**Four-wheeled skid-steer ground robot**

**Who and why**
- An army buys by open tender, judged on price and ten years of spares.
- Patrols need a radio-controlled electric carrier that takes supplies over ground too dangerous to walk.

**Job**
- Carry one 600 × 400 mm crate of 50 kg, held by straps pulling up to 500 N on each anchorage.
- Reach 7.5 km/h; with the load, climb 20° in short climbs, park there unpowered and turn on the spot on grass.
- Run 25 minutes at full power.
- Give the driver a view from at least 650 mm up.

**Limits**
- Fit a trailer space 1,450 long, 1,700 wide and 1,450 mm high, antenna included.
- Mass 160 kg without load.
- Pass over 160 mm stones between the wheels.

**Rough use**
- Rest its laden weight, 2,300 N, on its belly.
- Two front recovery points, 1,100 N each.
- The antenna's mount stands a 30 N push at the antenna's tip.
- IP65; −10 to 40 °C.
- Long grass and field wire mustn't wind round the axles.

**Interfaces**
- 48 V system, 3.6 kW continuous; charged at 10 A without opening the hull.
- Issue 2.4 GHz antenna with TNC plug.

**Safety and service**
- A latching stop that a bystander can strike; only the operator can restart.
- A dead robot can be freed to roll from outside, without tools.
- Wearing parts come from open catalogues; a unit workshop can repair the hull.

**Business**
- 120 a year; making cost at most €12,000.
- The maker builds special vehicles. It has machining, sheet-metal, welding, painting and electronics shops, and regular suppliers of mouldings, forgings, castings, extrusions, pressings, composites and rubber.

## Design

**What the slope and the turn ask of a wheel**

I plan with 230 kg laden, or 2,256 N. On 20°, with a rolling resistance of 0.15, the robot needs 2,256 × (0.342 + 0.15 × 0.94) = 1,090 N. On 600 mm tyres that is 82 N m a wheel.

Turning on the spot is harder. Each wheel carries 564 N and is dragged sideways. With a grip of 0.8, a wheelbase of 690 and a track of 1,240, it needs 564 × 0.8 × 690/1,240 × 0.3 = 75 N m, plus 25 for rolling: 100 N m.

The permitted length would allow a wheelbase of 850. The turn would then take 118 N m, so I keep the short, wide stance. The drive is set at 80 N m rated and 120 peak.

**Four equal drives**

One motor a side, chained to both wheels, would save two motors and controllers. But one broken chain could then stop a whole side. With four drives, three still push 3 × 120/0.3 = 1,200 N, more than the slope needs. One drive unit made 480 times a year also helps price and spares.

Each has a 750 W, 48 V motor of 2.4 N m at 3,000 rpm, a 20:1 planetary gearbox and a 2:1 chain. At 85% efficiency the wheel gets 2.4 × 40 × 0.85 = 82 N m at 75 rpm, which is 8.5 km/h.

A 40:1 gearbox straight on the wheel would drop the chain, but its output bearings would have to take the wheel's tilting moment. The chain keeps that moment in the axle and lets a cheaper catalogue gearbox serve. Its peak pull is 120/0.0527 = 2.3 kN, against the 4 kN that the gearbox shaft allows.

The gearmotors lie across the hull, with 55 mm between opposite brakes. Outside them, a 109 mm bay holds the chains. Together these settle the hull's width of 810 mm. Slotted brackets and jack screws set the chains.

**An axle that survives skidding**

In the worst turn two wheels carry everything, 1,128 N each. At the hub-side shoulder the moment is 1,128 × (0.8 × 0.300 + 0.084) = 365 N m. On 30 mm diameter that gives 138 MPa, or about 220 with a notch factor of 1.6 for the 2 mm fillet. The hub's keyway begins 18 mm further out, where 345 N m and a sharper notch, about 2.1, make 275. The axle is 42CrMo4, for which I allow 350.

At the wheel bearing the moment is 406 N m. Over the 103 mm bearing span it puts 3.9 kN on the inner 6206. The chain adds about 4 kN, nearly at right angles, making about 6 kN, just over half the bearing's static capacity.

Both bearings and both seals sit in one bore, so seals and axle are concentric. The housing is sand-cast A356, turned where it locates. At 480 a year a die isn't worth buying, and milling from solid would turn most of a 156 mm billet into swarf.

**Keeping grass, wire and mud out**

Wheels and hubs are bought quad-bike parts on a 4 × 110 pattern. HDPE discs, 500 mm across, close both sides of each wheel. They are routed, so they need no mould. A spun aluminium cup turns round the bearing housing and runs 3 mm from the hull, covering the axle where wire would wind up.

There is no suspension. At this speed the low-pressure tyres do the springing, but a wheel can lift on rough ground.

**A hull that a unit workshop can weld**

Deck and belly are 2 mm S235, laser cut and folded; the sides are 3 mm. Inner rails carry the gearmotors, and 6 mm pads from belly to deck carry the housings. Aluminium skins of 3 mm would weigh about 10 kg against 20, but would cost more and be harder to repair. The cost aim and the repair need decide for steel.

Under the battery a 15 mm deep S355 skid plate makes a box beam with the belly. It leaves 183 mm of ground clearance.

Five screwed lids of 3 mm 5052 close the top on foam gaskets. Washers set the squeeze. The crate rides on the main lid, 474 × 768 mm. Four rubber buffers stand 0.2 mm below it, so a laden lid settles on the battery's straps. Four lugs take the cargo straps.

**Energy and heat in a closed box**

A 48 V, 40 Ah pack holds 1,920 Wh, or 32 minutes at 3.6 kW. It lies across the middle, between the gearmotors. At full rating the drives leave 3,600 − 4 × 628 = 1,090 W inside, and the four lifted brakes add 80. A fan under each motor moves that heat to the hull, and shields slow its way to the pack. The controllers sit on 6 mm aluminium spreaders on the belly. Outside air would cool better, but it would bring water and dust in.

**Stopping, parking and pushing**

Spring-applied brakes of 4 N m on the motor shafts give 160 N m at each wheel; parking on 20° needs 58. Two T-handles on the tail each free one pair of brakes by cable.

The stop button sits on the tail's upper bevel, inside a guard ring cut at 20° so that fingers can reach the head to release it. Button and control relay are in series with the contactor coil, the controllers' enable and the brakes. After a stop, only the operator's reset closes the relay.

**Mast and cables**

Behind the crate, a 35 mm square post carries the video transmitter, and the antenna on a rod of phenolic laminate. Its hood ends 8 mm behind a centred crate. A camera up there would look forward over the crate: a tall crate would hide the ground close ahead, and one over about 380 mm would meet the camera. So the camera has a post of its own on the nose, with the lens 684 mm up and no crate in its view. The price is that the crate must be lifted in over that post or over the wheels.

One M12 plug in its foot connects each post. Power cables run along the left rail and signal cables along the right, all but the camera's screened lead. That runs beside the power cables to the mast's socket, where it shares the transmitter's 12 V and sends its picture up by the fifth pin. No electric cable crosses a moving joint.

**Building and servicing it**

The hull is welded, leak-tested and painted. Spreaders go in with their electronics mounted. Each axle is built in its housing on the bench and bolted in from outside, sprocket first. Gearmotors, chains and guards follow, then mast, camera post, battery and harness. Lids close after the test on stands; hubs and wheels come last. Each sprocket can be reached under a lid.

**Check against the brief**

- Crate and 50 kg: met for size; lid and buffers to be load-tested.
- Strap anchorages, 500 N: 10 N m on 3,600 mm³ is 3 MPa in the lug; the side wall is to be tested.
- Speed: met, 8.5 km/h against 7.5; tyres squashed by 23 mm would still give 7.8.
- 20° climb: met for short climbs, 82 N m against 120 peak. It is just over the continuous rating.
- Parking: met, 160 N m against 58.
- Turning on grass: 100 of 120 N m by calculation; to be tested.
- Running time: 32 minutes by calculation, though not all at full power on hot days without the coolers; to be tested.
- Camera height: met, 684 mm against 650; 23 mm of tyre squash would still leave 661. The nearest ground in view, the picture with the drives at full power, and the post's hold in the 2 mm deck against branches are to be tested.
- Size: met, 1,290 × 1,520 × 1,305 mm in a space of 1,450 × 1,700 × 1,450.
- Mass: missed. Hull 47, wheels 48, axles 29, drives 31, battery 16, electronics, mast and camera post 10 make 181 kg, 21 over. Aluminium skins alone wouldn't close the gap. I must ask the buyer whether 181 kg plus the coolers will do; if not, hull, wheels, axles and drives must lose the excess, and a unit workshop must still be able to repair the hull.
- Stones: 183 mm on unsquashed tyres, which leaves 23 for their squash under load; to be tested.
- Belly load: about 45 MPa in the box beam, whose weaker sheet yields at 235; the dent from a pointed stone is to be tested.
- Recovery points: met for a pull straight ahead, roughly 130 MPa where the loop bends, against about 205 for 304 stainless, and about 50 in the nose sheet beside the backing plate, against 235; slanting pulls are to be tested.
- Antenna push: 107 MPa in the clamp's stay, of S235's 235; the welds and the post's 2 mm wall are to be tested.
- IP65, and grass and wire: to be tested.
- −10 to 40 °C: missed at full power in the heat, otherwise to be tested. I estimate that the pack rises 22 K at full power, and on hot days the motors' thermistors will cut the current. Finned coolers outside the hull must take the drives' heat, sized so that the motors keep full power at 40 °C and the pack, now at 62, stays within its maker's limit; they add mass.
- 48 V, closed-hull charging and TNC: met, with a 10 A socket on the tail and a TNC jack on the rod. 3.6 kW continuous: missed on hot days; to be tested in the heat with the coolers.
- Stop and brake release: provided; function to be tested.
- Wearing parts and hull repair: met with catalogue wheels, bearings, seals, chains and drives, and a mild-steel hull. Ten years' supply isn't shown: the makers of motors, controllers and pack must commit to it, or I must name substitutes.
- Cost: not costed; parts and shop hours must be priced against the €12,000 before release. Steel sheet, four equal drives and bought wheels serve it.

Changing the pack means undoing 22 lid screws and four strap nuts. I accept that because it is charged in place.

**Hot motors and 21 kg too many**

The model that follows has no coolers yet. They hold up its release, and so do the buyer's answer on the mass and the costing.

design.py (build123d, millimetres) builds the pieces and their assembly, and ends with product, the parts list, where each made piece names the folder of its shop programs. Its other words: bodies: what moves as one, the first standing still; joins: how the copies of a body hold; joints: a tree, each at 0 in the pose drawn; couples: gears, screws, belts and cables; rolls: how it runs on the floor; cables: drawn only; order: each copy with the way it comes from, and how far; show: about six seconds of the product at work; along: threaded on before the wire is fixed; carries: the load of its use; yearly: how many are made in a year; spec: the ratings, loads, sizes and flows of such a product; drives: what moves each axis; tools: tool points with their payload. Part 1 of 4:

FILE: design.py
"""Four-wheeled skid-steer ground robot. The nose points to -x, its left side is -y."""

import math

from build123d import *


# Stance
WHEELBASE, TRACK = 690, 1240
TYRE_D, TYRE_W = 600, 280
AXLE_X, AXLE_Z, WHEEL_Y = WHEELBASE / 2, TYRE_D / 2, TRACK / 2

# Hull
NOSE_X, HULL_Y, DECK_Z = -440, 405, 366
TAIL_X, BELLY_Z = 515, 198
BEVEL = 46  # the 45 degree faces of nose and tail
SKIN, SIDE_T, PAD_T = 2, 3, 6
EDGE_BREAK = 0.3  # chamfer on the cut edges of sides, skid plate and the two large lids; the smaller outside plates are tumbled
SEAM = 16  # the deck wraps this far down the lower bevel
FLOOR_Z, CEILING_Z, WALL_Y = BELLY_Z + SKIN, DECK_Z - SKIN, HULL_Y - SIDE_T
MID_Z, ROOM = (BELLY_Z + DECK_Z) / 2, CEILING_Z - FLOOR_Z
RAIL_Y, RAIL_T, RAIL_FLANGE, RAIL_END = 290, 3, 20, 290  # inner rails
RAIL_VENT_D, RAIL_VENT_X = 70, 55  # lightening holes
TUBE, TUBE_WALL, TUBE_VENT, BAR_T = 25, 2, 4, 5  # cross tube and cross bar
AXLE_HOLE = 112  # in sides and pads; the sprocket passes through it
PAD_W, PAD_TOP, PAD_FOOT, PAD_WAIST = 144, 94, 80, -30  # a bearing pad's greatest width, its widths at deck and belly, and where it starts to narrow
SKID_L, SKID_FLANGE, SKID_FLAT, SKID_H, SKID_T, SKID_R = 280, 18, 200, 15, 3, 6  # under the battery, from rail to rail
SKID_DRAINS = (160, 480)  # four holes in its flat; M6 screws hold it by them while its edges are broken
LASH_SPAN, LASH_Z, LASH_FOOT, LASH_OUT, LASH_HOLE = 264, 330, 60, 20, 18  # lugs for the cargo's straps, on the sides
CLEAR = {3: 3.4, 4: 4.5, 5: 5.5, 6: 6.6, 8: 9, 10: 11}  # clearance holes, ISO 273 medium
COARSE = {3: 0.5, 4: 0.7, 5: 0.8, 6: 1, 8: 1.25, 10: 1.5, 20: 2.5}  # ISO 261 pitches

MAIN_LID, MAIN_LID_X = (474, 768, 26, 5, 8), -68
REAR_LID, REAR_LID_XY = (288, 554, 26, 3, 6), (319, 107)  # over the electrics and the right rear sprocket
TAIL_HATCH, TAIL_HATCH_XY = (182, 154, 20, 3, 2), (372, -307)  # over the left rear sprocket
HATCH, HATCH_X, HATCH_Y = (82, 152, 20, 2, 2), -349, 323
LID_T, LID_R = 3, 8
LIMITER = (6.4, 12, 1.6)  # an ISO 7089 M6 washer under each screw sets the gap
GASKET_T, GASKET_HOLE = 2.4, 11.8  # foam squeezed by a third; its holes grip the washers
CLINCH = {4: (5.4, 7.9, 2), 5: (6.4, 8.7, 2), 6: (8.75, 11, 4)}  # hole, body and height of the clinch nuts
OPENING_FRONT, OPENING_REAR = (MAIN_LID_X + s * (MAIN_LID[0] / 2 - MAIN_LID[2]) for s in (-1, 1))  # the cross bar stands before it, the cross tube in its rear end

# Tow loops and panel parts
LOOP_Y, LOOP_PITCH, LOOP_D, LOOP_OUT = 186, 106, 10, 82
LOOP_IN, LOOP_THREAD, LOOP_PLATE = 22, 38, (146, 40, 5)
LOOP_LEG = LOOP_IN + LOOP_OUT - (LOOP_PITCH + LOOP_D) / 2
LOOP_WASHER = (10.5, 30, 2.5)
VENT_Y, VENT_D = 325, 12
ISOLATOR_XY, ISOLATOR_D, KEY_SPAN, KEY_TOP = (425, -187), 22, 72, 42
ISOLATOR_BODY, ISOLATOR_POLE, POLE_H = (52, 40), 13, 20
STOP_Y, STOP_D, STOP_DEEP, STOP_BLOCK = 35, 22, 47, (20, 38)  # on the tail's upper bevel, where it is struck from above
STOP_GUARD, STOP_GUARD_WALL, STOP_GUARD_H = 57, 2, 28  # a ring that takes what the tail backs into
STOP_GUARD_SLANT = 20  # its mouth falls toward the deck, so that fingers can grip the button and twist it free
STOP_GUARD_MID = STOP_GUARD_H - STOP_GUARD / 2 * math.tan(math.radians(STOP_GUARD_SLANT))
CHARGE_Y, CHARGE_D = 160, 20  # on the tail
RELEASE_Y = {"front": -155, "rear": -65}  # on the tail: a T-handle for each pair of brakes
RELEASE_D, RELEASE_L, RELEASE_ROD, RELEASE_IN, RELEASE_OUT, RELEASE_GRIP = 16, 70, 8, 45, 27, (14, 64)
PANEL_PLAY = 0.3
DRAIN_X, DRAIN_D, DRAIN_BOSS, DRAIN_H, DRAIN_HOLE = 160, 12, 28, 8, 18

# Bearing housing, with heights from the face that seats on the hull. Both bearings and both seals lie in one bore
HOUSING_D, HOUSING_IN, HOUSING_OUT, HOUSING_R = 76, 20, 126, 8
BEARING_D, HOUSING_BORE = 62, 61.98  # N7, so that the rings stay tight in the warm alloy; with both rings tight, the bearings have C4 clearance
HOUSING_FLANGE, HOUSING_T, HOUSING_PCD, HOUSING_M, SPIGOT_D, SPIGOT_L = 156, 10, 136, 8, 111.6, 6
HOUSING_GASKET, HOUSING_GAP = 0.5, 0.4  # squeezed by 20%
HOUSING_Y = HULL_Y + HOUSING_GAP
CHAIN_BEARING, CHAIN_BEARING_Z = (30, 40.2, 16), -17  # 6206-2RS C4: bore, inner ring's diameter, width
WHEEL_BEARING, WHEEL_BEARING_Z = (35, 43.6, 14), 87  # 6007-2RS C4, held between two circlips
CIRCLIP_T, CIRCLIP_B, CIRCLIP_LUG, CIRCLIP_HOLE, CIRCLIP_GAP, GROOVE_D, GROOVE_W = 2, 5.5, 7.3, 2.5, 8.1, 65, 2.15  # DIN 472 62 x 2
GROOVES = (WHEEL_BEARING_Z - GROOVE_W, WHEEL_BEARING_Z + WHEEL_BEARING[2])
SEAL_W, SEAL_Z = 8, (108, 118)  # DIN 3760 A 45 x 62 x 8; both lips face the mud, with grease packed between them

# Chain stage, 08B-1 to ISO 606
PITCH, LINKS, PINION_N, SPROCKET_N = 12.7, 48, 13, 26
ROLLER_D, TOOTH_W, INNER_W, LINK_W, PIN_D, PIN_L, PLATE_H, PLATE_T = 8.51, 7.2, 7.75, 11.3, 4.45, 17, 11.8, 1.5
PINION_R, SPROCKET_R = (PITCH / 2 / math.sin(math.pi / n) for n in (PINION_N, SPROCKET_N))
PINION_HUB, PINION_L, SPROCKET_HUB, SPROCKET_L = 37, 28, 70, 30
FREE_LINKS = LINKS - (SPROCKET_N + PINION_N) / 2
CENTRES = PITCH / 4 * (FREE_LINKS + math.sqrt(FREE_LINKS**2 - 2 * ((SPROCKET_N - PINION_N) / math.pi) ** 2))
MOTOR_X = AXLE_X - math.sqrt(CENTRES**2 - (AXLE_Z - MID_Z) ** 2)
CHAIN_TILT = math.degrees(math.asin((AXLE_Z - MID_Z) / CENTRES))
KEYS = {14: (5, 5, 3, 2.3), 20: (6, 6, 3.5, 2.8), 30: (8, 7, 4, 3.3)}  # DIN 6885 by shaft: width, height, depth in shaft and hub
BRAKE_KEY, PINION_KEY, SPROCKET_KEY, HUB_KEY = 16, 25, 28, 40

# Gearmotor, brake and bracket
FRAME, RATIO = 80, 20
GEAR_L, GEAR_FLANGE, GEAR_PILOT, GEAR_PCD, GEAR_SHAFT, GEAR_SHAFT_L = 100, 30, 60, 70, 20, 40
MOTOR_L, MOTOR_D, MOTOR_FLANGE, MOTOR_PILOT, MOTOR_PCD, MOTOR_SHAFT, MOTOR_SHAFT_L = 115, 78, 10, 70, 90, 19, 33
PILOT_H, TAPPED, ROTOR_D, SHIELD = 3, 14, 45, 15
OUTLET, OUTLET_X, OUTLET_Z = (15, 22, 50), -50, -45  # the motor's cable outlet
BRAKE_D, BRAKE_L, BRAKE_PCD, BRAKE_BORE, BRAKE_HUB, BRAKE_HUB_L, BRAKE_DISC, BRAKE_LEAD = 87, 42.3, 72, 14, 24, 18, 6, 26
BRAKE_FLANGE, BRAKE_AIR = 6, 0.1  # the steel plate that the disc rubs on; the gap on each side of the lifted disc
YOKE_Z, YOKE_W, YOKE_T, YOKE_GAP, YOKE_PIN, LEVER_R, LEVER_EYE, LEVER_SWING = 32, 12, 2.5, 2, 6, 51, 9, 8  # the hand release: 40 N at its eye
RELEASE_PULL = round(2 * LEVER_R * math.sin(math.radians(LEVER_SWING)))  # one cable pinches the left and the right lever together
BRACKET_T, BRACKET_H, BRACKET_X, BRACKET_BOLTS, BRACKET_SLIDE = 5, 110, 72, (108, 60), 8
WELD_NUT = (14, 6.5, 10.5)  # DIN 929 M8: flats, height, pilot
EAR_X, EAR_W, EAR_H, JACK_UP, JACK_OFF = 92, 40, 42, 25, 28
LUG_W, LUG_H, WINDOW = 42, 80, (80, 70, 12)
GEAR_Y = RAIL_Y - BRACKET_T
CHAIN_Y = GEAR_Y + GEAR_SHAFT_L - 1 - TOOTH_W / 2
GUARD_X, GUARD_Z, GUARD_L, GUARD_T, GUARD_SCREWS = 170, 346, 100, 1, 36
GUARD_LEG, GUARD_W, GUARD_DROP = 20, 45, 86

# Axle and what sits on it, measured from the robot's middle plane
SEAT_D, WAIST_D, LAND_D, AXLE_THREAD, THREAD_L, RUN_OUT, THREAD_LEAD = 29.98, 34.8, 45, 20, 35, 4, 1.8
BEARING_GRIP, SEAT_RUN, BEARING_R, AXLE_R = 0.01, 4, 1, 2  # k5 seats, which run on past their rings; fillets at the bearing's shoulder and at the other two
AXLE_WASHER, AXLE_CHAMFER, SEAL_NOSE, SEAL_LEAD = (21, 50, 6), 0.5, 41.6, 4  # hardened washer, DIN 6340
SPROCKET_Y, CHAIN_BEARING_Y, WHEEL_BEARING_Y = CHAIN_Y - TOOTH_W / 2, HOUSING_Y + CHAIN_BEARING_Z, HOUSING_Y + WHEEL_BEARING_Z
SHOULDER_Y = WHEEL_BEARING_Y + WHEEL_BEARING[2]
LAND_Y, DRAW = 536, 2  # each seat ends this far inside its stack, so that the nut squeezes
SPACER_D, SPACER_BORE, LONG_SPACER_D, LONG_SPACER_BORE = 38, 30.2, 42, 35.2
SHORT_SPACER = CHAIN_BEARING_Y - SPROCKET_Y - SPROCKET_L
LONG_SPACER = WHEEL_BEARING_Y - CHAIN_BEARING_Y - CHAIN_BEARING[2]
HUB_SPACER_D, CUP_SEAT_D, CUP_SEAT_T, CUP_PCD, CUP_M = 46, 80, 6, 66, 5  # the hub spacer's flange carries the mud cup
HUB_D, HUB_T, HUB_BOSS, HUB_BACK, HUB_PILOT, HUB_PILOT_H, HUB_BORE, HUB_FILLET = 136, 8, 48, 44, 60, 6, 30, 3
STUD_PCD, STUD_D, STUD_PITCH, STUD_L, HUB_VENT_D, HUB_VENT_PCD = 110, 10, 1.25, 26, 25, 96  # the quad wheels' 4 x 110
EDGE = 0.5  # lead-in chamfer of turned pieces

# Wheel
DISC_D, DISC_T, DISC_Z = 500, 3, 132
DISC_M, DISC_GAP, LUG_GAP = 6, 8, 22  # the tyre has this room to bulge, and its lugs this room to the disc's edge
VALVE_PORT, VALVE_PORT_R = 26, 52  # in the outer disc, in line with the valve
CUP_D, CUP_T = 166, 2
CUP_R, CUP_GAP, CUP_HOLE, CUP_DRAIN, CUP_DRAIN_Z = 6, 3, 46.3, 8, 16
CUP_Y = LAND_Y + CUP_SEAT_T + CUP_T
CUP_H, DISC_HOLE = CUP_Y - HULL_Y - CUP_GAP, CUP_D + 2
TAB_W, TAB_T, TAB_LEG, TAB_FOOT, TAB_SCREW = 22, 2, 24, 28, 17  # the inner disc's tabs on the cup
POST_FLATS, POST_TAP = 17, 15  # the outer disc's posts on the wheel studs
# Quad rim 8 x 8 AT, offset 3 + 5: 5 degree bead seats, safety humps and a drop well
RIM_D, RIM_W, RIM_T, RIM_LIP, RIM_CURL, RIM_SEAT, RIM_TAPER, RIM_HUMP, RIM_HUMP_W = 202.4, 203, 2, 230.4, 9, 17, 5, 1.5, 8
RIM_WELL, RIM_WELL_Z, RIM_WELL_RAMP = 166, (16, 46), 8
RIM_OFFSET, RIM_PLATE, RIM_HOLE, VALVE_HOLE = 25, 4, 60.3, 11.3  # TR413 valve
TREAD, KNOBS, CARCASS, BEAD_GRIP, SHOULDER_R = 12, 24, 5, 0.6, 46
KNOB_ROWS = [(0, 0, 58, 40, 0), (52, 0.5, 56, 40, 20), (116, 0, 50, 66, -10)]  # across, step, length, width, skew
HUB_Y = WHEEL_Y - RIM_OFFSET
HUB_SPACER = HUB_Y - HUB_BACK - LAND_Y
AXLE_IN, AXLE_OUT = SPROCKET_Y + DRAW, HUB_Y + HUB_PILOT_H - DRAW
AXLE_L = AXLE_OUT - AXLE_IN
SPROCKET_KEY_Y, HUB_KEY_Y = SPROCKET_Y + SPROCKET_L / 2, HUB_Y - (HUB_BACK - HUB_PILOT_H) / 2 - DRAW

# Battery
BATTERY, PLUG, PLUG_Z, PLUG_POLE = (180, 440, 130), (22, 52, 42), 100, 13
HANDLE_Y, HANDLE, HANDLE_D = 200, (120, 45), 10  # the pack's two folding handles
TRAY_T, TRAY_H, TRAY_PLAY, TRAY_NOTCH = 1, 20, 0.5, 6
CUSHION, CUSHION_R, CUSHION_GAP = (160, 30, 6), 3, 4.2  # foam squeezed by 30%: 530 N on the 14 kg pack
STRAP_Y, STRAP_W, STRAP_T, STRAP_X, STRAP_STUD, STRAP_END = 120, 30, 3, 93, 108, 117
BATTERY_Z = FLOOR_Z + TRAY_T + CUSHION_GAP
STRAP_H = BATTERY_Z + BATTERY[2] + CUSHION_GAP - FLOOR_Z
SCREEN_Y, SCREEN_Z, SCREEN_T = (32, 224), (16, 132), 1  # a bright heat shield between each gearmotor and the pack, on the strap's leg
BUFFER_D, BUFFER_H, BUFFER_X = 28, 25, 60  # on the straps; the laden lid settles on them
STUD_M, CLINCH_STUD_L, STUD_HOLE = 6, 15, 7  # flush studs in the belly, and the holes that go over them
CLIP_X, CLIP_Y, CLIP_W, CLIP_T, CLIP_FOOT, CLIP_H, CLIP_REACH = 45, 235, 20, 1, 11, 12, 53

# Electronics on the two heat spreaders
SPREADER_T, SPREADER_Y, FRONT_SPREADER, REAR_SPREADER = 6, 184, (-306, -204), (204, 450)
TONGUE, LOBE = (122, 80), (90, 262)  # where the tongues under the fans begin; length and end of the lobe under the control box
FRONT_STUDS = [(x, s * y) for x, y in ((-266, 156), (-213, 40)) for s in (-1, 1)]  # close by the controllers
REAR_STUDS = [(213, -40), (213, 40), (262, -133), (262, 173), (330, -5), (400, -5)]
SHELF_Z, FOOT_T = FLOOR_Z + SPREADER_T, 3
DRIVER_X, DRIVER, DRIVER_FEET, FIN_H = 262, (80, 120, 27), (24, 130), 10
DRIVER_Y = {"front left": -72, "front right": 72, "rear right": 92, "rear left": -52}  # every terminal and screw lies under a lid
DRIVER_ROW, TERMINAL_H = 30, 5
DRIVER_PINS = {"command": -50, "plus": -31, "U": -14, "V": 0, "W": 14, "minus": 31, "Hall": 50}  # along the controller's own y
FAN_Y, FAN, FAN_T, FAN_BORE, FAN_HUB, FAN_PITCH, FAN_HOLE, FAN_BLADES = 128, 80, 15, 76, 32, 71.5, 4.3, 7  # one blows up at each motor
BLOCK_XY, BLOCK, BLOCK_FEET, BLOCK_POLE, BLOCK_ROW, FUSE_PITCH = (347, 60), (80, 110, 22), (68, 98), 45, 28, 14
MAXI_FUSE, SMALL_FUSE, FUSE_DEPTH = (29, 9, 21), (19, 5, 19), 7  # ISO 8820-3, types E and C
MAIN_FUSE_XY, HOLDER, HOLDER_FEET, HOLDER_POLE = (330, -65), (32, 76, 20), (0, 88), 25
CONTACTOR_XY, CONTACTOR, CONTACTOR_FEET, CONTACTOR_POLE, COIL_XY = (416, 45), (54, 54), (0, 68), 13, (22, 28)
RESISTOR_XY, RESISTOR, RESISTOR_FEET, RESISTOR_POLE = (416, 105), (50, 16, 16), (0, 26), 19
CONVERTER_XY, CONVERTER, CONVERTER_FEET, CONVERTER_POLE = (400, -65), (74, 74, 30), (0, 86), 24
BOX_XY, BOX, BOX_WALL, BOX_R, BOX_POSTS, POST_D = (375, 205), (120, 156, 46), 3, 6, (106, 142), 9
MOUNTS, MOUNT_D = (60, 90), 15
BOARD, BOARD_T, BOARD_SCREWS, BOSS_D, BOSS_H = (96, 128), 1.6, (86, 118), 8, 7
INSERT_D, INSERT_L, PORT_DEPTH, FRONT_PORT, REAR_PORT = 4, 4, 13, 112, 60
BOX_Z = SHELF_Z + MOUNT_D
BOARD_Z = BOX_Z + BOX_WALL + BOSS_H
BOARD_HOLE = 3.2
# The middle of each plug on the control board: a row along its front edge, and one along its rear edge
FRONT_PLUGS = ["front right drive", "front left drive", "front fans", "front left brake", "front right brake", "rear left brake", "rear right brake",
               "rear fans", "mast", "rear left drive", "rear right drive"]
PLUGS = {**{name: (-27, 52 - 8 * k) for k, name in enumerate(FRONT_PLUGS)}, "stop": (31, 24), "supply": (31, 10), "sense": (31, -14), "coil": (31, -24)}

# Mast
MAST_X, MAST_Y, POST, POST_L = 225, -225, 35, 387
POST_WALL, POST_R, POST_PORT, WEEP_D, WEEP_Z = 2, 4, 15, 4, 7
MAST_FOOT, MAST_BOLTS, MAST_M, MAST_BORE, MAST_R, NUT_NOTCH = 100, 80, 6, 26, 8, 16
SOCKET_D, SOCKET_TAIL, SOCKET_FLANGE, SOCKET_MATE, MAST_PLUG, PLUG_REACH = 16, 15, (20, 4), 12, (20, 55), 8.5  # M12 A-coded, IEC 61076-2-101
MAST_GASKET, MAST_GAP = 1.5, 1.3
MAST_DRAIN, MAST_DRAIN_R = 6, 2  # the slot in the foot, and the corners of its mouth
POST_Z = DECK_Z + MAST_GAP + PAD_T
HEAD_Z = POST_Z + POST_L
HEAD_FRONT, HEAD_REAR, HEAD_W, HEAD_T = -85, 110, 59, 4
GROMMET_HOLE, GROMMET_BORE, GROMMET_D, GROMMET_BARB, GROMMET_LIP = 20, 15, 25, 21.5, 2
STANDOFF_L, STANDOFF_TAP = 40, 10
HOOD_T, HOOD_PLAY = 2, 0.5
STANDOFF_X, TRANSMITTER, TRANSMITTER_X, TRANSMITTER_FEET = (-40, 88), (36, 36, 9), 55, 28
BAND_X, BAND_W, BAND_T = -70, 25, 0.8  # tape round the head
CAMERA, CAMERA_DROP, LENS = (28, 30, 32), 9, (16, 12)
CAMERA_Z, CAMERA_SCREWS, CAMERA_PORT = 320, 20, 6  # its height in its own post
CAMERA_X, CAMERA_POST, CAMERA_FOOT, CAMERA_BOLTS = HATCH_X, 340, 80, 60  # ahead of the crate, between the front hatches
ROD_D, ROD_WALL, ROD_LEAN, ROD_OFF, ROD_FROM, ROD_L = 22, 2, 18, 62, -48, 370
CLAMP_D, CLAMP_BORE, CLAMP_FROM, CLAMP_L, CLAMP_SCREWS = 30, 22.2, -32, 100, (55, 85)
CLAMP_M, CLAMP_LUG, STAY_DROP = 4, 22, 24  # set screws, the width of lug and stay, and their distance
CLAMP_SADDLE = (CLAMP_D / 2 + 0.2, 1.3)  # radius of their hollow, and its set-back for the lean
CAP_H, CAP_SPIGOT, CAP_THREAD, CAP_PITCH, CAP_BORE, GLUE_GAP = 17, 15, 10, 1, 9, 0.1  # spigot, thread and bore
TNC_D, TNC_PITCH, TNC_L, TNC_FLATS, TNC_COLLAR = 11.1, 0.907, 9, 14, 3  # 7/16-28 UNEF, IEC 61169-17
WHIP_BASE, WHIP_D, WHIP_R, WHIP_BEND, WHIP_L, KNOB_D = (15, 8, 75), 6, 60, 18, 143, 24
ELBOW_D, ELBOW_WALL, ELBOW_R, ELBOW_Z, ELBOW_OUT, ELBOW_UP = 18, 1.5, 27, 192, 100, 69
NIPPLE_H, NIPPLE_IN, NIPPLE_OUT, NIPPLE_BORE = 20, 12, 8, 8  # spigots and bore
BARB_D, BARB_TIP, BARB_NECK, LINER_BORE, LINER_IN = 13, 11, 3, 12, 5
HOSE_D, HOSE_BORE, HOSE_IN = ROD_D - 2 * ROD_WALL, 12, 12

# Standard fasteners by thread: head diameter or flats, height, and key or flange
SOCKET = {3: (5.5, 3, 2.5), 4: (7, 4, 3), 5: (8.5, 5, 4), 6: (10, 6, 5), 8: (13, 8, 6)}
BUTTON = {4: (7.6, 2.2, 2.5), 5: (9.5, 2.75, 3), 6: (10.5, 3.3, 4)}
DISC_HEAD = (13.6, 1.2)  # the collar of ISO 7380-2 M6
HEXAGON = {8: (13, 5.3), 10: (16, 8.4), 20: (30, 18)}
JACK_NUT = (13, 6.8, 2.4)  # ISO 7040 M8: flats, height, nylon collar
FLANGED = {6: (10, 6, 14.2), 8: (13, 8, 17.9), 10: (15, 10, 21.8)}
BONDED = {6: (6.7, 11, 1), 8: (8.7, 14, 1)}  # bonded seals: bore, diameter, thickness

UP = (Align.CENTER, Align.CENTER, Align.MIN)
DOWN = (Align.CENTER, Align.CENTER, Align.MAX)
FLIP = Rot(180, 0, 0)


def grid(dx, dy, x=0, y=0):
    """The corners of a rectangle, or the two ends of a line."""
    return sorted({(x + i * dx / 2, y + j * dy / 2) for i in (-1, 1) for j in (-1, 1)})


def ring(pcd, count, start=0):
    return [(pcd / 2 * math.cos(a), pcd / 2 * math.sin(a)) for a in (math.radians(start + k * 360 / count) for k in range(count))]


def lid_screws(lid):
    length, width, band, nx, ny = lid
    return [((i / (nx - 1) - 0.5) * (length - band), (j / (ny - 1) - 0.5) * (width - band)) for i in range(nx) for j in range(ny) if i in (0, nx - 1) or j in (0, ny - 1)]


def outline(plane, *points):
    with BuildSketch(plane) as sketch:
        Polygon(*points, align=None)
    return sketch.sketch


def bent(plane, t, r, *line):
    """Section of bent sheet: one face follows the line, the metal lies to its left, r is the inside radius, if any."""
    line = [Vector(*p) for p in line]
    ways = [(b - a).normalized() for a, b in zip(line, line[1:])]
    lefts = [Vector(-w.Y, w.X) for w in ways]
    other = [p + (a + b) * (t / (1 + a.dot(b))) for p, a, b in zip(line, lefts[:1] + lefts, lefts + lefts[-1:])]
    with BuildSketch(plane) as section:
        Polygon(*[(p.X, p.Y) for p in line + other[::-1]], align=None)
        for k in range(1, len(line) - 1) if r else ():
            radii = (r + t, r) if ways[k - 1].cross(ways[k]).Z > 0 else (r, r + t)
            for corner, radius in zip((line[k], other[k]), radii):
                fillet(section.vertices().sort_by_distance(corner)[0], radius)
    return section.sketch


def drills(spots, d, low, high):
    """Round bars along z, to add or to take away."""
    with BuildPart() as bars:
        with Locations(*[(x, y, low) for x, y in spots]):
            Cylinder(d / 2, high - low, align=UP)
    return bars.part


def hexagon(flats, low, high):
    with BuildPart() as part:
        with BuildSketch(Plane.XY.offset(low)):
            RegularPolygon(flats / 2, 6, major_radius=False)
        extrude(amount=high - low)
    return part.part


def keyseat(shaft, length, z):
    """A round-ended keyway on the +x side of a shaft along z."""
    width, height = KEYS[shaft][:2]
    with BuildPart() as slot:
        with BuildSketch(Plane(key_place(shaft, z))):
            SlotOverall(length, width)
        extrude(amount=height)
    return slot.part


def key_place(shaft, z):
    return Plane((shaft / 2 - KEYS[shaft][2], 0, z), (0, 0, 1), (1, 0, 0)).location


def keyed_bore(shaft, low, high):
    width, _, _, depth = KEYS[shaft]
    with BuildPart() as bore:
        with BuildSketch(Plane.XY.offset(low)):
            Circle(shaft / 2)
            Rectangle(shaft / 2 + depth, width, align=(Align.MIN, Align.CENTER))
        extrude(amount=high - low)
    return bore.part


# ---- Hull. Deck, belly, sides and rails have their origin in the hull's middle.
HALF = DECK_Z - MID_Z
HATCHES, HOUSING_BOLTS = grid(0, 2 * HATCH_Y, HATCH_X), ring(HOUSING_PCD, 4, 45)
PAD_TAPS = [(x, y + AXLE_Z - MID_Z) for x, y in HOUSING_BOLTS]
LIDS = [(MAIN_LID, MAIN_LID_X, 0), (REAR_LID, *REAR_LID_XY), (TAIL_HATCH, *TAIL_HATCH_XY), *[(HATCH, x, y) for x, y in HATCHES]]
LID_SPOTS = [(x + u, y + v) for lid, x, y in LIDS for u, v in lid_screws(lid)]
LOOP_LEGS = [y + leg for y in (-LOOP_Y, LOOP_Y) for leg in (-LOOP_PITCH / 2, LOOP_PITCH / 2)]
STRAP_STUDS, CLIPS = grid(2 * STRAP_STUD, 2 * STRAP_Y), grid(2 * CLIP_X, 2 * CLIP_Y)
BELLY_STUDS = FRONT_STUDS + REAR_STUDS + STRAP_STUDS + CLIPS
ON_GLACIS = Pos(NOSE_X + BEVEL / 2, VENT_Y, HALF - BEVEL / 2) * Rot(0, -45, 0)
ON_TAIL_BEVEL = Pos(TAIL_X - BEVEL / 2, STOP_Y, HALF - BEVEL / 2) * Rot(0, 45, 0)


def make_deck():
    face = HALF - BEVEL
    with BuildPart() as deck:
        section = bent(Plane.XZ, SKIN, SKIN, (TAIL_X - SEAM, -face - SEAM), (TAIL_X, -face), (TAIL_X, face), (TAIL_X - BEVEL, HALF),
                       (NOSE_X + BEVEL, HALF), (NOSE_X, face), (NOSE_X, -face), (NOSE_X + SEAM, -face - SEAM))
        extrude(section, amount=WALL_Y, both=True)
        with BuildSketch(Plane.XY.offset(HALF)):
            for lid, x, y in LIDS:
                (length, width, band), tube = lid[:3], TUBE if lid == MAIN_LID else 0
                with Locations((x - tube / 2, y)):
                    RectangleRounded(length - 2 * band - tube, width - 2 * band, LID_R)
            with Locations(*LID_SPOTS):
                Circle(CLINCH[6][0] / 2)
            with Locations(*grid(MAST_BOLTS, MAST_BOLTS, MAST_X, MAST_Y), *grid(CAMERA_BOLTS, CAMERA_BOLTS, CAMERA_X, 0)):
                Circle(CLEAR[MAST_M] / 2)
            with Locations((MAST_X, MAST_Y), (CAMERA_X, 0)):
                Circle((SOCKET_D + PANEL_PLAY) / 2)
            with Locations(ISOLATOR_XY):
                Circle((ISOLATOR_D + PANEL_PLAY) / 2)
        extrude(amount=-SKIN, mode=Mode.SUBTRACT)
        with BuildSketch(Plane.YZ.offset(NOSE_X)):
            with Locations(*[(y, 0) for y in LOOP_LEGS]):
                Circle(CLEAR[LOOP_D] / 2)
        extrude(amount=SKIN, mode=Mode.SUBTRACT)
        with BuildSketch(Plane.YZ.offset(TAIL_X)):
            for y, d in ((CHARGE_Y, CHARGE_D), *[(y, RELEASE_D) for y in RELEASE_Y.values()]):
                with Locations((y, 0)):
                    Circle((d + PANEL_PLAY) / 2)
        extrude(amount=-SKIN, mode=Mode.SUBTRACT)
        for place, d in ((ON_GLACIS, VENT_D), (ON_TAIL_BEVEL, STOP_D)):
            with Locations(place):
                Cylinder((d + PANEL_PLAY) / 2, 3 * SKIN, mode=Mode.SUBTRACT)
    return deck.part


def make_belly():
    seam = BEVEL - HALF - SEAM
    with BuildPart() as belly:
        section = bent(Plane.XZ, SKIN, SKIN, (NOSE_X + SEAM, seam), (NOSE_X + BEVEL, -HALF), (TAIL_X - BEVEL, -HALF), (TAIL_X - SEAM, seam))
        extrude(section, amount=WALL_Y, both=True)
        add(drills([(DRAIN_X, 0)], DRAIN_HOLE, -HALF, 0), mode=Mode.SUBTRACT)
        add(drills(BELLY_STUDS, STUD_M, -HALF, 0), mode=Mode.SUBTRACT)
    return belly.part


def make_side():
    with BuildPart() as side:
        with BuildSketch() as plate:
            with Locations(((NOSE_X + TAIL_X) / 2, 0)):
                Rectangle(TAIL_X - NOSE_X, 2 * HALF)
            chamfer(plate.vertices(), BEVEL)
            fillet(plate.vertices(), 2 * SKIN)
            with Locations(*grid(WHEELBASE, 0, 0, AXLE_Z - MID_Z)):
                Circle(AXLE_HOLE / 2, mode=Mode.SUBTRACT)
                with Locations(*HOUSING_BOLTS):
                    Circle(CLEAR[HOUSING_M] / 2, mode=Mode.SUBTRACT)
        extrude(amount=SIDE_T / 2, both=True)
    return side.part


def make_rail():
    half = ROOM / 2
    with BuildPart() as rail:
        section = bent(Plane.YZ, RAIL_T, RAIL_T, (-half, RAIL_FLANGE), (-half, 0), (half, 0), (half, RAIL_FLANGE))
        extrude(section, amount=RAIL_END, both=True)
        with BuildSketch():
            with Locations(*grid(2 * MOTOR_X, 0)):
                RectangleRounded(*WINDOW)
                with GridLocations(*BRACKET_BOLTS, 2, 2):
                    Circle((WELD_NUT[2] + 0.1) / 2)
            with Locations(*grid(2 * GUARD_X, 0, 0, GUARD_Z - MID_Z)):
                with Locations(*grid(GUARD_SCREWS, 0)):
                    Circle(CLEAR[5] / 2)
            with Locations(*grid(2 * RAIL_VENT_X, 0)):
                Circle(RAIL_VENT_D / 2)
        extrude(amount=RAIL_T, mode=Mode.SUBTRACT)
    return rail.part


def make_cross_tube():
    with BuildPart() as tube:
        with BuildSketch():
            RectangleRounded(TUBE, TUBE, 2 * TUBE_WALL)
            RectangleRounded(TUBE - 2 * TUBE_WALL, TUBE - 2 * TUBE_WALL, TUBE_WALL, mode=Mode.SUBTRACT)
        extrude(amount=RAIL_Y, both=True)
        with Locations(Rot(90, 0, 0)):  # vent, in the underside
            Cylinder(TUBE_VENT / 2, TUBE, align=UP, mode=Mode.SUBTRACT)
    return tube.part


def make_cross_bar():
    with BuildPart() as bar:
        Box(BAR_T, TUBE, 2 * RAIL_Y)
    return bar.part


def square_plate(side, radius, bore, bolts, hole, t):
    with BuildPart() as plate:
        with BuildSketch():
            RectangleRounded(side, side, radius)
            Circle(bore / 2, mode=Mode.SUBTRACT)
            with GridLocations(bolts, bolts, 2, 2):
                Circle(hole / 2, mode=Mode.SUBTRACT)
        extrude(amount=t)
    return plate.part


def make_bearing_pad():
    """Reaches from belly to deck, which take the wheel's moment; its upper corners follow the glacis. Tapped M8 after welding."""
    half = ROOM / 2
    right = [(PAD_FOOT / 2, -half), (PAD_W / 2, PAD_WAIST), (PAD_W / 2, half - (PAD_W - PAD_TOP) / 2), (PAD_TOP / 2, half)]
    with BuildPart() as pad:
        with BuildSketch() as plate:
            Polygon(*right, *[(-x, y) for x, y in right[::-1]], align=None)
            fillet(plate.vertices(), PAD_T)
            with Locations((0, AXLE_Z - MID_Z)):
                Circle(AXLE_HOLE / 2, mode=Mode.SUBTRACT)
        extrude(amount=PAD_T)
        add(drills(PAD_TAPS, HOUSING_M, 0, PAD_T), mode=Mode.SUBTRACT)
    return pad.part


def make_skid_plate():
    """A hat section that makes a box beam of the belly; z = 0 lies against the belly."""
    left = [(-SKID_L / 2, -SKID_T), (SKID_FLANGE - SKID_L / 2, -SKID_T), (-SKID_FLAT / 2, -SKID_H)]
    with BuildPart() as skid:
        extrude(bent(Plane.XZ, SKID_T, SKID_R, *left, *[(-x, z) for x, z in left[::-1]]), amount=RAIL_Y + RAIL_T, both=True)
        add(drills(grid(*SKID_DRAINS), CLEAR[6], -SKID_H, 0), mode=Mode.SUBTRACT)
    return skid.part


def make_lashing_lug():
    with BuildPart() as lug:
        with BuildSketch() as plate:
            Rectangle(LASH_OUT + LASH_HOLE, LASH_FOOT, align=(Align.MIN, Align.CENTER))
            fillet(plate.vertices().group_by(Axis.X)[-1], LASH_HOLE + PAD_T)
            with Locations((LASH_OUT, 0)):
                Circle(LASH_HOLE / 2, mode=Mode.SUBTRACT)
        extrude(amount=PAD_T / 2, both=True)
    return lug.part


def make_stop_guard():
    with BuildPart() as guard:
        Cylinder(STOP_GUARD / 2, STOP_GUARD_H, align=UP)
        Cylinder(STOP_GUARD / 2 - STOP_GUARD_WALL, STOP_GUARD_H, align=UP, mode=Mode.SUBTRACT)
        split(bisect_by=Plane(Pos(0, 0, STOP_GUARD_MID) * Rot(0, -STOP_GUARD_SLANT, 0)), keep=Keep.BOTTOM)
        with Locations(Pos(0, 0, WEEP_Z) * Rot(0, 90, 0)):  # lets rain out
            Cylinder(WEEP_D / 2, STOP_GUARD, align=UP, mode=Mode.SUBTRACT)
    return guard.part


def make_mast_pad():
    """Reaches to the cross tube and the rail, which take the mast's moment. Tapped M6, and M16 x 1.5 for the socket; screws in these holes locate it for welding."""
    front, left, half = OPENING_REAR - MAST_X, -RAIL_Y - MAST_Y, MAST_FOOT / 2
    nut_x, nut_y = min(((x - MAST_X, y - MAST_Y) for x, y in LID_SPOTS), key=lambda spot: math.dist(spot, (front, left)))
    with BuildPart() as pad:
        with BuildSketch() as plate:
            Polygon((front, left), (half, left), (half, half), (front, half), align=None)
            fillet(plate.vertices().group_by(Axis.X)[-1].sort_by(Axis.Y)[-1], MAST_R)
            with Locations((front, nut_y)):  # room for a clinch nut of the lid
                SlotCenterToCenter(2 * (nut_x - front), NUT_NOTCH, mode=Mode.SUBTRACT)
            Circle(SOCKET_D / 2, mode=Mode.SUBTRACT)
            with GridLocations(MAST_BOLTS, MAST_BOLTS, 2, 2):
                Circle(MAST_M / 2, mode=Mode.SUBTRACT)
        extrude(amount=PAD_T)
    return pad.part


def make_jack_lug():
    with BuildPart() as lug:
        with BuildSketch() as plate:
            Rectangle(LUG_W, LUG_H, align=(Align.MIN, Align.CENTER))
            fillet(plate.vertices().group_by(Axis.X)[-1], PAD_T)
            with Locations(*grid(0, 2 * JACK_UP, JACK_OFF)):
                Circle(CLEAR[8] / 2, mode=Mode.SUBTRACT)
        extrude(amount=PAD_T / 2, both=True)
    return lug.part


def make_drain_boss():
    """Tapped M12 x 1.5."""
    with BuildPart() as boss:
        Cylinder(DRAIN_BOSS / 2, DRAIN_H, align=UP)
        Cylinder((DRAIN_HOLE - PANEL_PLAY) / 2, SKIN, align=DOWN)
        chamfer(boss.edges().group_by(Axis.Z)[0] + boss.edges().group_by(Axis.Z)[-1], EDGE)
        add(drills([(0, 0)], DRAIN_D, -SKIN, DRAIN_H), mode=Mode.SUBTRACT)
    return boss.part


def lid_plate(lid, t, open_middle=False):
    length, width, band = lid[:3]
    with BuildPart() as plate:
        with BuildSketch():
            RectangleRounded(length, width, LID_R)
            if open_middle:
                RectangleRounded(length - 2 * band, width - 2 * band, LID_R, mode=Mode.SUBTRACT)
            with Locations(*lid_screws(lid)):
                Circle((GASKET_HOLE if open_middle else CLEAR[6]) / 2, mode=Mode.SUBTRACT)
        extrude(amount=t)
    return plate.part


def make_main_lid():
    return lid_plate(MAIN_LID, LID_T)


def make_rear_lid():
    return lid_plate(REAR_LID, LID_T)


def make_hatch():
    return lid_plate(HATCH, LID_T)


def make_tail_hatch():
    return lid_plate(TAIL_HATCH, LID_T)


def make_tail_gasket():
    return lid_plate(TAIL_HATCH, GASKET_T, True)


def make_main_gasket():
    return lid_plate(MAIN_LID, GASKET_T, True)


def make_rear_gasket():
    return lid_plate(REAR_LID, GASKET_T, True)


def make_hatch_gasket():
    return lid_plate(HATCH, GASKET_T, True)


def make_tow_loop():
    """A U-bolt, M10 on both legs."""
    r = LOOP_PITCH / 2
    with BuildPart() as loop:
        with BuildLine(Plane.YZ) as path:
            Line((-r, 0), (-r, LOOP_LEG))
            ThreePointArc((-r, LOOP_LEG), (0, LOOP_LEG + r), (r, LOOP_LEG))
            Line((r, LOOP_LEG), (r, 0))
        with BuildSketch():
            with Locations((0, -r)):
                Circle(LOOP_D / 2)
        sweep(path=path.line)
    return loop.part


def make_loop_plate():
    length, width, t = LOOP_PLATE
    with BuildPart() as plate:
        with BuildSketch():
            RectangleRounded(width, length, t)
            with Locations(*grid(0, LOOP_PITCH)):
                Circle(CLEAR[LOOP_D] / 2, mode=Mode.SUBTRACT)
        extrude(amount=t)
    return plate.part


# ---- Axle line. Each piece turns about z, which points out of the hull; keys lie at +x.
def axle_profile(stock=0):
    """Radius, height and fillet of each corner along the axle, from its inner end; stock is what the seats and the seals' land keep for grinding."""
    thread, seat, land, c = AXLE_THREAD / 2, SEAT_D / 2, LAND_D / 2, AXLE_CHAMFER
    small, large = ((bore + BEARING_GRIP) / 2 + stock for bore, _, _ in (CHAIN_BEARING, WHEEL_BEARING))
    first, second, shoulder, end = (y - AXLE_IN for y in (CHAIN_BEARING_Y, WHEEL_BEARING_Y, SHOULDER_Y, LAND_Y))
    step = first + CHAIN_BEARING[2] + SEAT_RUN
    inner = [(thread - THREAD_LEAD, -THREAD_L, 0), (thread, THREAD_LEAD - THREAD_L, 0), (thread, 0, 0), (seat - c, 0, 0), (seat + stock, c + stock, 0)]
    seats = [(seat + stock, first - 2 * SEAT_RUN, 0), (small, first - SEAT_RUN, 0), (small, step, AXLE_R), (WAIST_D / 2, step, 0),
             (WAIST_D / 2, second - 2 * SEAT_RUN, 0), (large, second - SEAT_RUN, 0), (large, shoulder, BEARING_R)]
    collar = [(SEAL_NOSE / 2, shoulder, 0), (land + stock, shoulder + SEAL_LEAD, 0), (land + stock, end - c - stock, 0), (land - c, end, 0), (seat + stock, end, AXLE_R)]
    return inner + seats + collar + [(r, AXLE_L - z, 0) for r, z, _ in inner[::-1]]


def make_axle():
    """In a skid turn on two wheels its fillets see 220 MPa, of the 350 that it bears for good."""
    points = axle_profile()
    run = SPROCKET_KEY_Y - AXLE_IN + SPROCKET_KEY / 2
    with BuildPart() as axle:
        with BuildSketch(Plane.XZ) as section:
            Polygon((0, points[0][1]), *[point[:2] for point in points], (0, points[-1][1]), align=None)
            for r, z, radius in points:
                if radius:
                    fillet(section.vertices().sort_by_distance((r, z))[0], radius)
        revolve(axis=Axis.Z)
        add(keyseat(HUB_BORE, 2 * run, 0), mode=Mode.SUBTRACT)  # open at the inner end, so that the key slides in
        add(keyseat(HUB_BORE, HUB_KEY, HUB_KEY_Y - AXLE_IN), mode=Mode.SUBTRACT)
    return axle.part


def sleeve(d, bore, length):
    with BuildPart() as part:
        Cylinder(d / 2, length, align=UP)
        Cylinder(bore / 2, length, align=UP, mode=Mode.SUBTRACT)
        chamfer(part.edges().filter_by(GeomType.CIRCLE), EDGE)
    return part.part


def make_long_spacer():
    return sleeve(LONG_SPACER_D, LONG_SPACER_BORE, LONG_SPACER)


def make_short_spacer():
    return sleeve(SPACER_D, SPACER_BORE, SHORT_SPACER)


def make_hub_spacer():
    """Steel from the axle's shoulder to the hub; its flange is tapped M5 for the mud cup."""
    with BuildPart() as spacer:
        Cylinder(HUB_SPACER_D / 2, HUB_SPACER, align=UP)
        Cylinder(CUP_SEAT_D / 2, CUP_SEAT_T, align=UP)
        Cylinder(SPACER_BORE / 2, HUB_SPACER, align=UP, mode=Mode.SUBTRACT)
        bottom, _, top = spacer.edges().filter_by(GeomType.CIRCLE).group_by(Axis.Z)
        mouth, rim = bottom.sort_by(SortBy.RADIUS)
        chamfer([rim, *top], EDGE)
        chamfer(spacer.edges().filter_by(GeomType.CIRCLE).sort_by_distance(mouth @ 0)[0], AXLE_R)  # clears the axle's fillet
        add(drills(ring(CUP_PCD, 4), CUP_M, 0, CUP_SEAT_T), mode=Mode.SUBTRACT)
    return spacer.part


def make_bearing_housing():
    """Takes the axle with its bearings, seals and sprocket on the bench, and is then bolted to the hull from outside."""
    with BuildPart() as housing:
        Cylinder(HOUSING_FLANGE / 2, HOUSING_T, align=UP)
        Cylinder(HOUSING_D / 2, HOUSING_OUT, align=UP)
        fillet(housing.edges().filter_by(GeomType.CIRCLE).group_by(Axis.Z)[1].sort_by(SortBy.RADIUS)[0], HOUSING_R)
        Cylinder(SPIGOT_D / 2, SPIGOT_L, align=DOWN)
        Cylinder(HOUSING_D / 2, HOUSING_IN, align=DOWN)
        add(drills([(0, 0)], HOUSING_BORE, -HOUSING_IN, HOUSING_OUT), mode=Mode.SUBTRACT)
        rims = housing.edges().filter_by(GeomType.CIRCLE).group_by(Axis.Z)
        chamfer([*rims[0], *rims[-1], rims[1].sort_by(SortBy.RADIUS)[-1]], 2 * EDGE)
        for z in GROOVES:
            add(drills([(0, 0)], GROOVE_D, z, z + GROOVE_W), mode=Mode.SUBTRACT)
        add(drills(HOUSING_BOLTS, CLEAR[HOUSING_M], 0, HOUSING_T), mode=Mode.SUBTRACT)
    return housing.part


def make_housing_gasket():
    with BuildPart() as gasket:
        with BuildSketch():
            Circle(HOUSING_FLANGE / 2)
            Circle(AXLE_HOLE / 2, mode=Mode.SUBTRACT)
            with Locations(*HOUSING_BOLTS):
                Circle(CLEAR[HOUSING_M] / 2, mode=Mode.SUBTRACT)
        extrude(amount=HOUSING_GASKET)
    return gasket.part


def make_inner_ring(bearing):
    bore, d, width = bearing
    with BuildPart() as inner:
        add(make_washer(bore, d, width))
        chamfer(inner.edges().filter_by(GeomType.CIRCLE).group_by(SortBy.RADIUS)[0], BEARING_R)
    return inner.part


def make_outer_ring(bearing):
    bore, d, width = bearing
    with BuildPart() as outer:
        add(make_washer(d + 0.1, BEARING_D, width))
        chamfer(outer.edges().filter_by(GeomType.CIRCLE).group_by(SortBy.RADIUS)[-1], EDGE)
        with Locations((0, 0, 0), (0, 0, width)):  # the seals lie a little deep
            Cylinder((BEARING_D + bore - d) / 2, 1, mode=Mode.SUBTRACT)
    return outer.part


def make_circlip():
    """As it sits in its groove, with the gap at -y."""
    outer = GROOVE_D / 2
    reach, across = outer - CIRCLIP_LUG + CIRCLIP_HOLE, CIRCLIP_GAP / 2 + CIRCLIP_HOLE
    turn = math.asin(across / reach)
    with BuildPart() as circlip:
        with BuildSketch() as flat:
            Circle(outer + CIRCLIP_B)
            with Locations((0, -0.2 * CIRCLIP_B)):  # it thins toward its lugs
                Circle(outer - 0.8 * CIRCLIP_B, mode=Mode.SUBTRACT)
            with Locations(Rot(0, 0, math.degrees(turn)) * Pos(-CIRCLIP_GAP / 4, -outer)):
                Rectangle(2 * CIRCLIP_HOLE + CIRCLIP_GAP / 2, 2 * CIRCLIP_LUG)
            mirror(about=Plane.YZ)
            Circle(outer, mode=Mode.INTERSECT)
            Rectangle(CIRCLIP_GAP, 2 * outer, align=(Align.CENTER, Align.MAX), mode=Mode.SUBTRACT)
            fillet(flat.vertices(), 0.2 * CIRCLIP_B)
            with Locations(*grid(2 * across, 0, 0, -reach * math.cos(turn))):
                Circle(CIRCLIP_HOLE / 2, mode=Mode.SUBTRACT)
        extrude(amount=CIRCLIP_T)
    return circlip.part


def make_shaft_seal():
    """The open side, with the lip and its spring, faces +z."""
    r, out, w = LAND_D / 2, BEARING_D / 2, SEAL_W
    with BuildPart() as seal:
        revolve(outline(Plane.XZ, (out - 0.6, 0), (out, 0.8), (out, w - 0.8), (out - 0.6, w), (out - 2.4, w), (out - 2.4, 2.2), (r + 2.4, 2.2), (r + 2.8, w - 0.4),
                        (r + 1.8, w - 0.4), (r, 5.8), (r + 1.6, 2.2), (r + 1.8, 0)), Axis.Z)
    return seal.part


def make_mud_cup():
    """Turns with the axle round the housing, and carries the inner disc; what gets in is flung out of the holes in its wall."""
    with BuildPart() as cup:
        revolve(bent(Plane.XZ, CUP_T, CUP_R, (CUP_HOLE / 2, 0), (CUP_D / 2, 0), (CUP_D / 2, CUP_H)), Axis.Z)
        add(drills(ring(CUP_PCD, 4), CLEAR[CUP_M], 0, CUP_T), mode=Mode.SUBTRACT)
        with Locations(*[Pos(0, 0, CUP_DRAIN_Z) * turn for turn in (Rot(90, 0, 0), Rot(0, 90, 0))]):
            Cylinder(CUP_DRAIN / 2, 2 * CUP_D, mode=Mode.SUBTRACT)
    return cup.part


def make_hub():
    """The wheel's face is z = 0: four studs on 110, as on quad wheels."""
    with BuildPart() as hub:
        Cylinder(HUB_D / 2, HUB_T, align=DOWN)
        Cylinder(HUB_BOSS / 2, HUB_BACK, align=DOWN)
        fillet(hub.edges().filter_by(GeomType.CIRCLE).group_by(Axis.Z)[1].sort_by(SortBy.RADIUS)[0], HUB_FILLET)
        Cylinder(HUB_PILOT / 2, HUB_PILOT_H, align=UP)
        add(drills([(0, 0)], HUB_BORE, -HUB_BACK, HUB_PILOT_H), mode=Mode.SUBTRACT)
        rims = hub.edges().filter_by(GeomType.CIRCLE).group_by(Axis.Z)
        chamfer(rims[0] + rims[-1], EDGE)
        add(keyed_bore(HUB_BORE, -HUB_BACK, HUB_PILOT_H), mode=Mode.SUBTRACT)
        add(drills(ring(HUB_VENT_PCD, 4), HUB_VENT_D, -HUB_T, 0), mode=Mode.SUBTRACT)
        add(drills(STUDS, STUD_D, 0, STUD_L))
        chamfer(hub.edges().group_by(Axis.Z)[-1], 0.8)
        add(drills(STUDS, 16, -HUB_T - 3, -HUB_T))  # the studs' heads
    return hub.part


# ---- Wheel. Its middle plane is z = 0.
STUDS, TAB_SPOTS = ring(STUD_PCD, 4, 45), ring(CUP_D + 2 * TAB_SCREW, 4, 45)
LEDGE_R = RIM_D / 2 - RIM_SEAT * math.tan(math.radians(RIM_TAPER))
VALVE_LEAN = math.degrees(math.atan2(RIM_WELL_RAMP, LEDGE_R - RIM_WELL / 2))
VALVE_SEAT = Pos(0, (LEDGE_R + RIM_WELL / 2) / 2, RIM_WELL_Z[1] + RIM_WELL_RAMP / 2) * Rot(VALVE_LEAN, 0, 0)
POST_FOOT = RIM_PLATE - RIM_OFFSET + FLANGED[STUD_D][1]
DISC_POST_L = DISC_Z - POST_FOOT


def make_rim():
    """The barrel's bends are drawn sharp"""
    half, toe, (low, high) = RIM_W / 2, RIM_W / 2 - RIM_SEAT, RIM_WELL_Z
    seat = [(RIM_LIP / 2, half + RIM_CURL), (RIM_LIP / 2, half + RIM_T), (RIM_LIP / 2 - RIM_T, half), (RIM_D / 2, half),
            (LEDGE_R, toe), (LEDGE_R + RIM_HUMP, toe - RIM_HUMP_W / 2), (LEDGE_R, toe - RIM_HUMP_W)]
    well = [(LEDGE_R, high + RIM_WELL_RAMP), (RIM_WELL / 2, high), (RIM_WELL / 2, low), (LEDGE_R, low - RIM_WELL_RAMP)]
    line = [(r, -z) for r, z in seat] + well[::-1] + seat[::-1]
    with BuildPart() as rim:
        revolve(bent(Plane.XZ, RIM_T, 0, *line), Axis.Z)
        add(drills([(0, 0)], 2 * LEDGE_R - RIM_T, -RIM_OFFSET, RIM_PLATE - RIM_OFFSET))
        for centres, d in (([(0, 0)], RIM_HOLE), (STUDS, CLEAR[STUD_D])):
            add(drills(centres, d, -RIM_OFFSET, RIM_PLATE - RIM_OFFSET), mode=Mode.SUBTRACT)
        with Locations(VALVE_SEAT):
            Cylinder(VALVE_HOLE / 2, 4 * RIM_T, mode=Mode.SUBTRACT)
    return rim.part


def make_disc_tab():
    with BuildPart() as tab:
        extrude(bent(Plane.XZ, TAB_T, TAB_T, (TAB_FOOT, 0), (0, 0), (0, -TAB_LEG)), amount=TAB_W / 2, both=True)
        add(drills([(TAB_SCREW, 0)], CLINCH[DISC_M][0], -TAB_T, 0), mode=Mode.SUBTRACT)
    return tab.part

def blind_thread(d, pitch, depth):
    """Down from z = 0: the thread, and the tap drill's hole four pitches deeper, with its point."""
    core, floor = (d - pitch) / 2, -depth - 4 * pitch
    with BuildPart() as hole:
        revolve(outline(Plane.XZ, (0, 0), (d / 2, 0), (d / 2, -depth), (core, -depth), (core, floor), (0, floor - core / math.tan(math.radians(59)))), Axis.Z)
    return hole.part


def make_disc_post():
    """Screws onto a wheel stud and locks its nut; the far end is tapped M6."""
    with BuildPart() as post:
        add(hexagon(POST_FLATS, 0, DISC_POST_L))
        add(blind_thread(STUD_D, STUD_PITCH, POST_TAP), rotation=(180, 0, 0), mode=Mode.SUBTRACT)
        with Locations((0, 0, DISC_POST_L)):
            add(blind_thread(DISC_M, COARSE[DISC_M], POST_TAP), mode=Mode.SUBTRACT)
    return post.part


def side_disc(screws, port, port_d):
    with BuildPart() as disc:
        Cylinder(DISC_D / 2, DISC_T, align=UP)
        add(drills(screws, CLEAR[DISC_M], 0, DISC_T), mode=Mode.SUBTRACT)
        add(drills([port], port_d, 0, DISC_T), mode=Mode.SUBTRACT)
    return disc.part


def make_outer_disc():
    return side_disc(STUDS, (0, VALVE_PORT_R), VALVE_PORT)


def make_inner_disc():
    return side_disc(TAB_SPOTS, (0, 0), DISC_HOLE)


def make_tyre():
    heel, toe, lip, crown, wall = (RIM_D - BEAD_GRIP) / 2, LEDGE_R - BEAD_GRIP / 2, RIM_LIP / 2 + 1, TYRE_D / 2, DISC_Z - DISC_GAP
    belt, half, low, side, lug = crown - TREAD, RIM_W / 2, DISC_D / 2 + 3, TYRE_W / 2, DISC_D / 2 + LUG_GAP
    both = lambda points: [(r, -z) for r, z in points] + points[::-1]
    with BuildPart() as knobs:  # in each pitch of the tread: a shoulder lug on each side, and blocks between them
        for across, step, length, width, skew in KNOB_ROWS:
            with BuildSketch(*[Plane.YZ.rotated((0, 0, (k + step) * 360 / KNOBS)).offset(DISC_D / 2 - 6) for k in range(KNOBS)]):
                for hand in (-1, 1) if across else (1,):
                    with Locations((0, hand * across)):
                        Rectangle(length, width, rotation=hand * skew)
            extrude(amount=crown - DISC_D / 2 + 7)
        band = both([(belt - 3, wall - SHOULDER_R), (belt - 15, wall - 19), (low, wall - 4), (lug - 4, wall + 2), (lug + 3, side), (crown - 18, side), (crown - 8, side - 16), (crown, side - 44)])
        revolve(outline(Plane.XZ, *band), Axis.Z, mode=Mode.INTERSECT)
    with BuildPart() as tyre:
        with BuildSketch(Plane.XZ):
            for inset, mode, foot in ((0, Mode.ADD, [(toe, half - RIM_SEAT), (heel, half), (lip, half)]),
                                      (CARCASS, Mode.SUBTRACT, [(toe - 1, half - RIM_SEAT + 1), (lip, half - RIM_SEAT + 1), (lip + CARCASS, half - CARCASS)])):
                corners = [(lip + 44 + inset / 2, wall - inset), (belt - inset, wall - inset)]
                with BuildSketch(mode=mode) as section:
                    Polygon(*both(foot + corners), align=None)
                    fillet(section.vertices().filter_by_position(Axis.X, lip + 40, crown), SHOULDER_R - inset)
        revolve(axis=Axis.Z)
        add(knobs.part)
    return tyre.part


def make_valve():
    with BuildPart() as valve:
        revolve(outline(Plane.XZ, (0, -5), (6, -5), (8, -2), (8, 0), (VALVE_HOLE / 2, 0), (VALVE_HOLE / 2, RIM_T), (6.2, RIM_T + 1), (4, 18), (4.5, 18), (4.5, 32), (0, 32)), Axis.Z)
    return valve.part


# ---- Drive
def make_motor_bracket():
    """The gearbox seats on z = 0. The jack screw draws the ear only until the chain is set; then the four bolts hold."""
    root = EAR_X - 2 * BRACKET_T
    with BuildPart() as bracket:
        section = bent(Plane.XZ.offset(-JACK_UP), BRACKET_T, BRACKET_T, (EAR_X, BRACKET_T - EAR_H), (EAR_X, BRACKET_T), (root - BRACKET_T, BRACKET_T))
        extrude(section, amount=EAR_W / 2, both=True)
        with BuildSketch() as plate:
            Rectangle(2 * BRACKET_X, BRACKET_H)
            fillet(plate.vertices(), BRACKET_T)
            with Locations((0, JACK_UP)):
                Rectangle(root, EAR_W, align=(Align.MIN, Align.CENTER))
            Circle((GEAR_PILOT + PANEL_PLAY) / 2, mode=Mode.SUBTRACT)
            with Locations(*grid(*BRACKET_BOLTS)):
                SlotCenterToCenter(BRACKET_SLIDE, CLEAR[8], mode=Mode.SUBTRACT)
        extrude(amount=BRACKET_T)
        add(drills(ring(GEAR_PCD, 4, 45), CLEAR[6], 0, BRACKET_T), mode=Mode.SUBTRACT)
        with Locations(Pos(EAR_X, JACK_UP, BRACKET_T - JACK_OFF) * Rot(0, 90, 0)):
            Cylinder(CLEAR[8] / 2, BRACKET_T, align=DOWN, mode=Mode.SUBTRACT)
    return bracket.part


def make_chain_guard():
    with BuildPart() as guard:
        roof = -GUARD_LEG / 2
        section = bent(Plane.YZ, GUARD_T, GUARD_T, (roof - GUARD_DROP, GUARD_W), (roof, GUARD_W), (roof, 0), (-roof, 0))
        extrude(section, amount=GUARD_L / 2, both=True)
        add(drills(grid(GUARD_SCREWS, 0), CLINCH[5][0], 0, GUARD_T), mode=Mode.SUBTRACT)
    return guard.part


def chain_wheel(n, hub, length, bore, screw, turn):
    """Teeth centred on z = 0 with a gap at +x before the turn, hub toward +z, a set screw over the key."""
    p, seat = PITCH / 2 / math.sin(math.pi / n), 0.51 * ROLLER_D
    tip, root, face = p + 0.2 * PITCH, p - 0.3 * PITCH, TOOTH_W / 2
    with BuildPart() as wheel:
        revolve(outline(Plane.XZ, (0, -face), (root, -face), (tip, -face / 2), (tip, face / 2), (root, face), (hub / 2, face), (hub / 2, length - face), (0, length - face)), Axis.Z)
        with BuildSketch(Plane.XY.offset(-face)):
            with PolarLocations(p, n, turn):
                Circle(seat)
                Polygon((-seat / 2, -0.86 * seat), (seat, -1.4 * seat), (seat, 1.4 * seat), (-seat / 2, 0.86 * seat), align=None)
        extrude(amount=TOOTH_W, mode=Mode.SUBTRACT)
        add(keyed_bore(bore, -face, length), mode=Mode.SUBTRACT)
        with Locations(Pos(0, 0, length / 2) * Rot(0, 90, 0)):
            Cylinder(screw / 2, hub, align=UP, mode=Mode.SUBTRACT)
    return wheel.part


def make_sprocket():
    return chain_wheel(SPROCKET_N, SPROCKET_HUB, SPROCKET_L, HUB_BORE, 8, 0)


def make_pinion():
    return chain_wheel(PINION_N, PINION_HUB, PINION_L, GEAR_SHAFT, 6, 0)


def make_chain():
    """Round the sprocket at the origin and the pinion at +x."""
    lean = math.asin((SPROCKET_R - PINION_R) / CENTRES)
    wrap, run = SPROCKET_N * (0.25 + lean / (2 * math.pi)), CENTRES * math.cos(lean) / PITCH
    upper = []
    for s in range(LINKS // 2 + 1):
        if s < wrap:
            upper.append(Vector(-SPROCKET_R, 0).rotate(Axis.Z, -s * 360 / SPROCKET_N))
        elif s < wrap + run:
            upper.append(Vector(math.sin(lean), math.cos(lean)) * SPROCKET_R + Vector(math.cos(lean), -math.sin(lean)) * (s - wrap) * PITCH)
        else:
            upper.append(Vector(CENTRES, 0) + Vector(PINION_R, 0).rotate(Axis.Z, (LINKS // 2 - s) * 360 / PINION_N))
    pins = upper + [Vector(p.X, -p.Y) for p in upper[-2:0:-1]]
    links = [Location((a + b) / 2, (0, 0, math.degrees(math.atan2(b.Y - a.Y, b.X - a.X)))) for a, b in zip(pins, pins[1:] + pins[:1])]
    with BuildPart() as chain:
        for first, low, t in ((0, INNER_W / 2, (LINK_W - INNER_W) / 2), (1, LINK_W / 2 + 0.1, PLATE_T)):
            with BuildSketch(Plane.XY.offset(low), Plane.XY.offset(-low - t)):
                with Locations(*links[first::2]):
                    SlotCenterToCenter(PITCH, PLATE_H)
            extrude(amount=t)
        add(drills([(p.X, p.Y) for p in pins], ROLLER_D, -INNER_W / 2, INNER_W / 2))
        add(drills([(p.X, p.Y) for p in pins], PIN_D, -PIN_L / 2, PIN_L / 2))
    return chain.part


# Inside the gearbox, from its face: journal, carrier, gear room, input clamp
JOURNAL, CARRIER_END, GEAR_ROOM, COUPLING = (25, 30), 48, (66, 62), (40, 94)
BRAKE_KEY_Z = -MOTOR_L - BRAKE_FLANGE - BRAKE_HUB_L / 2
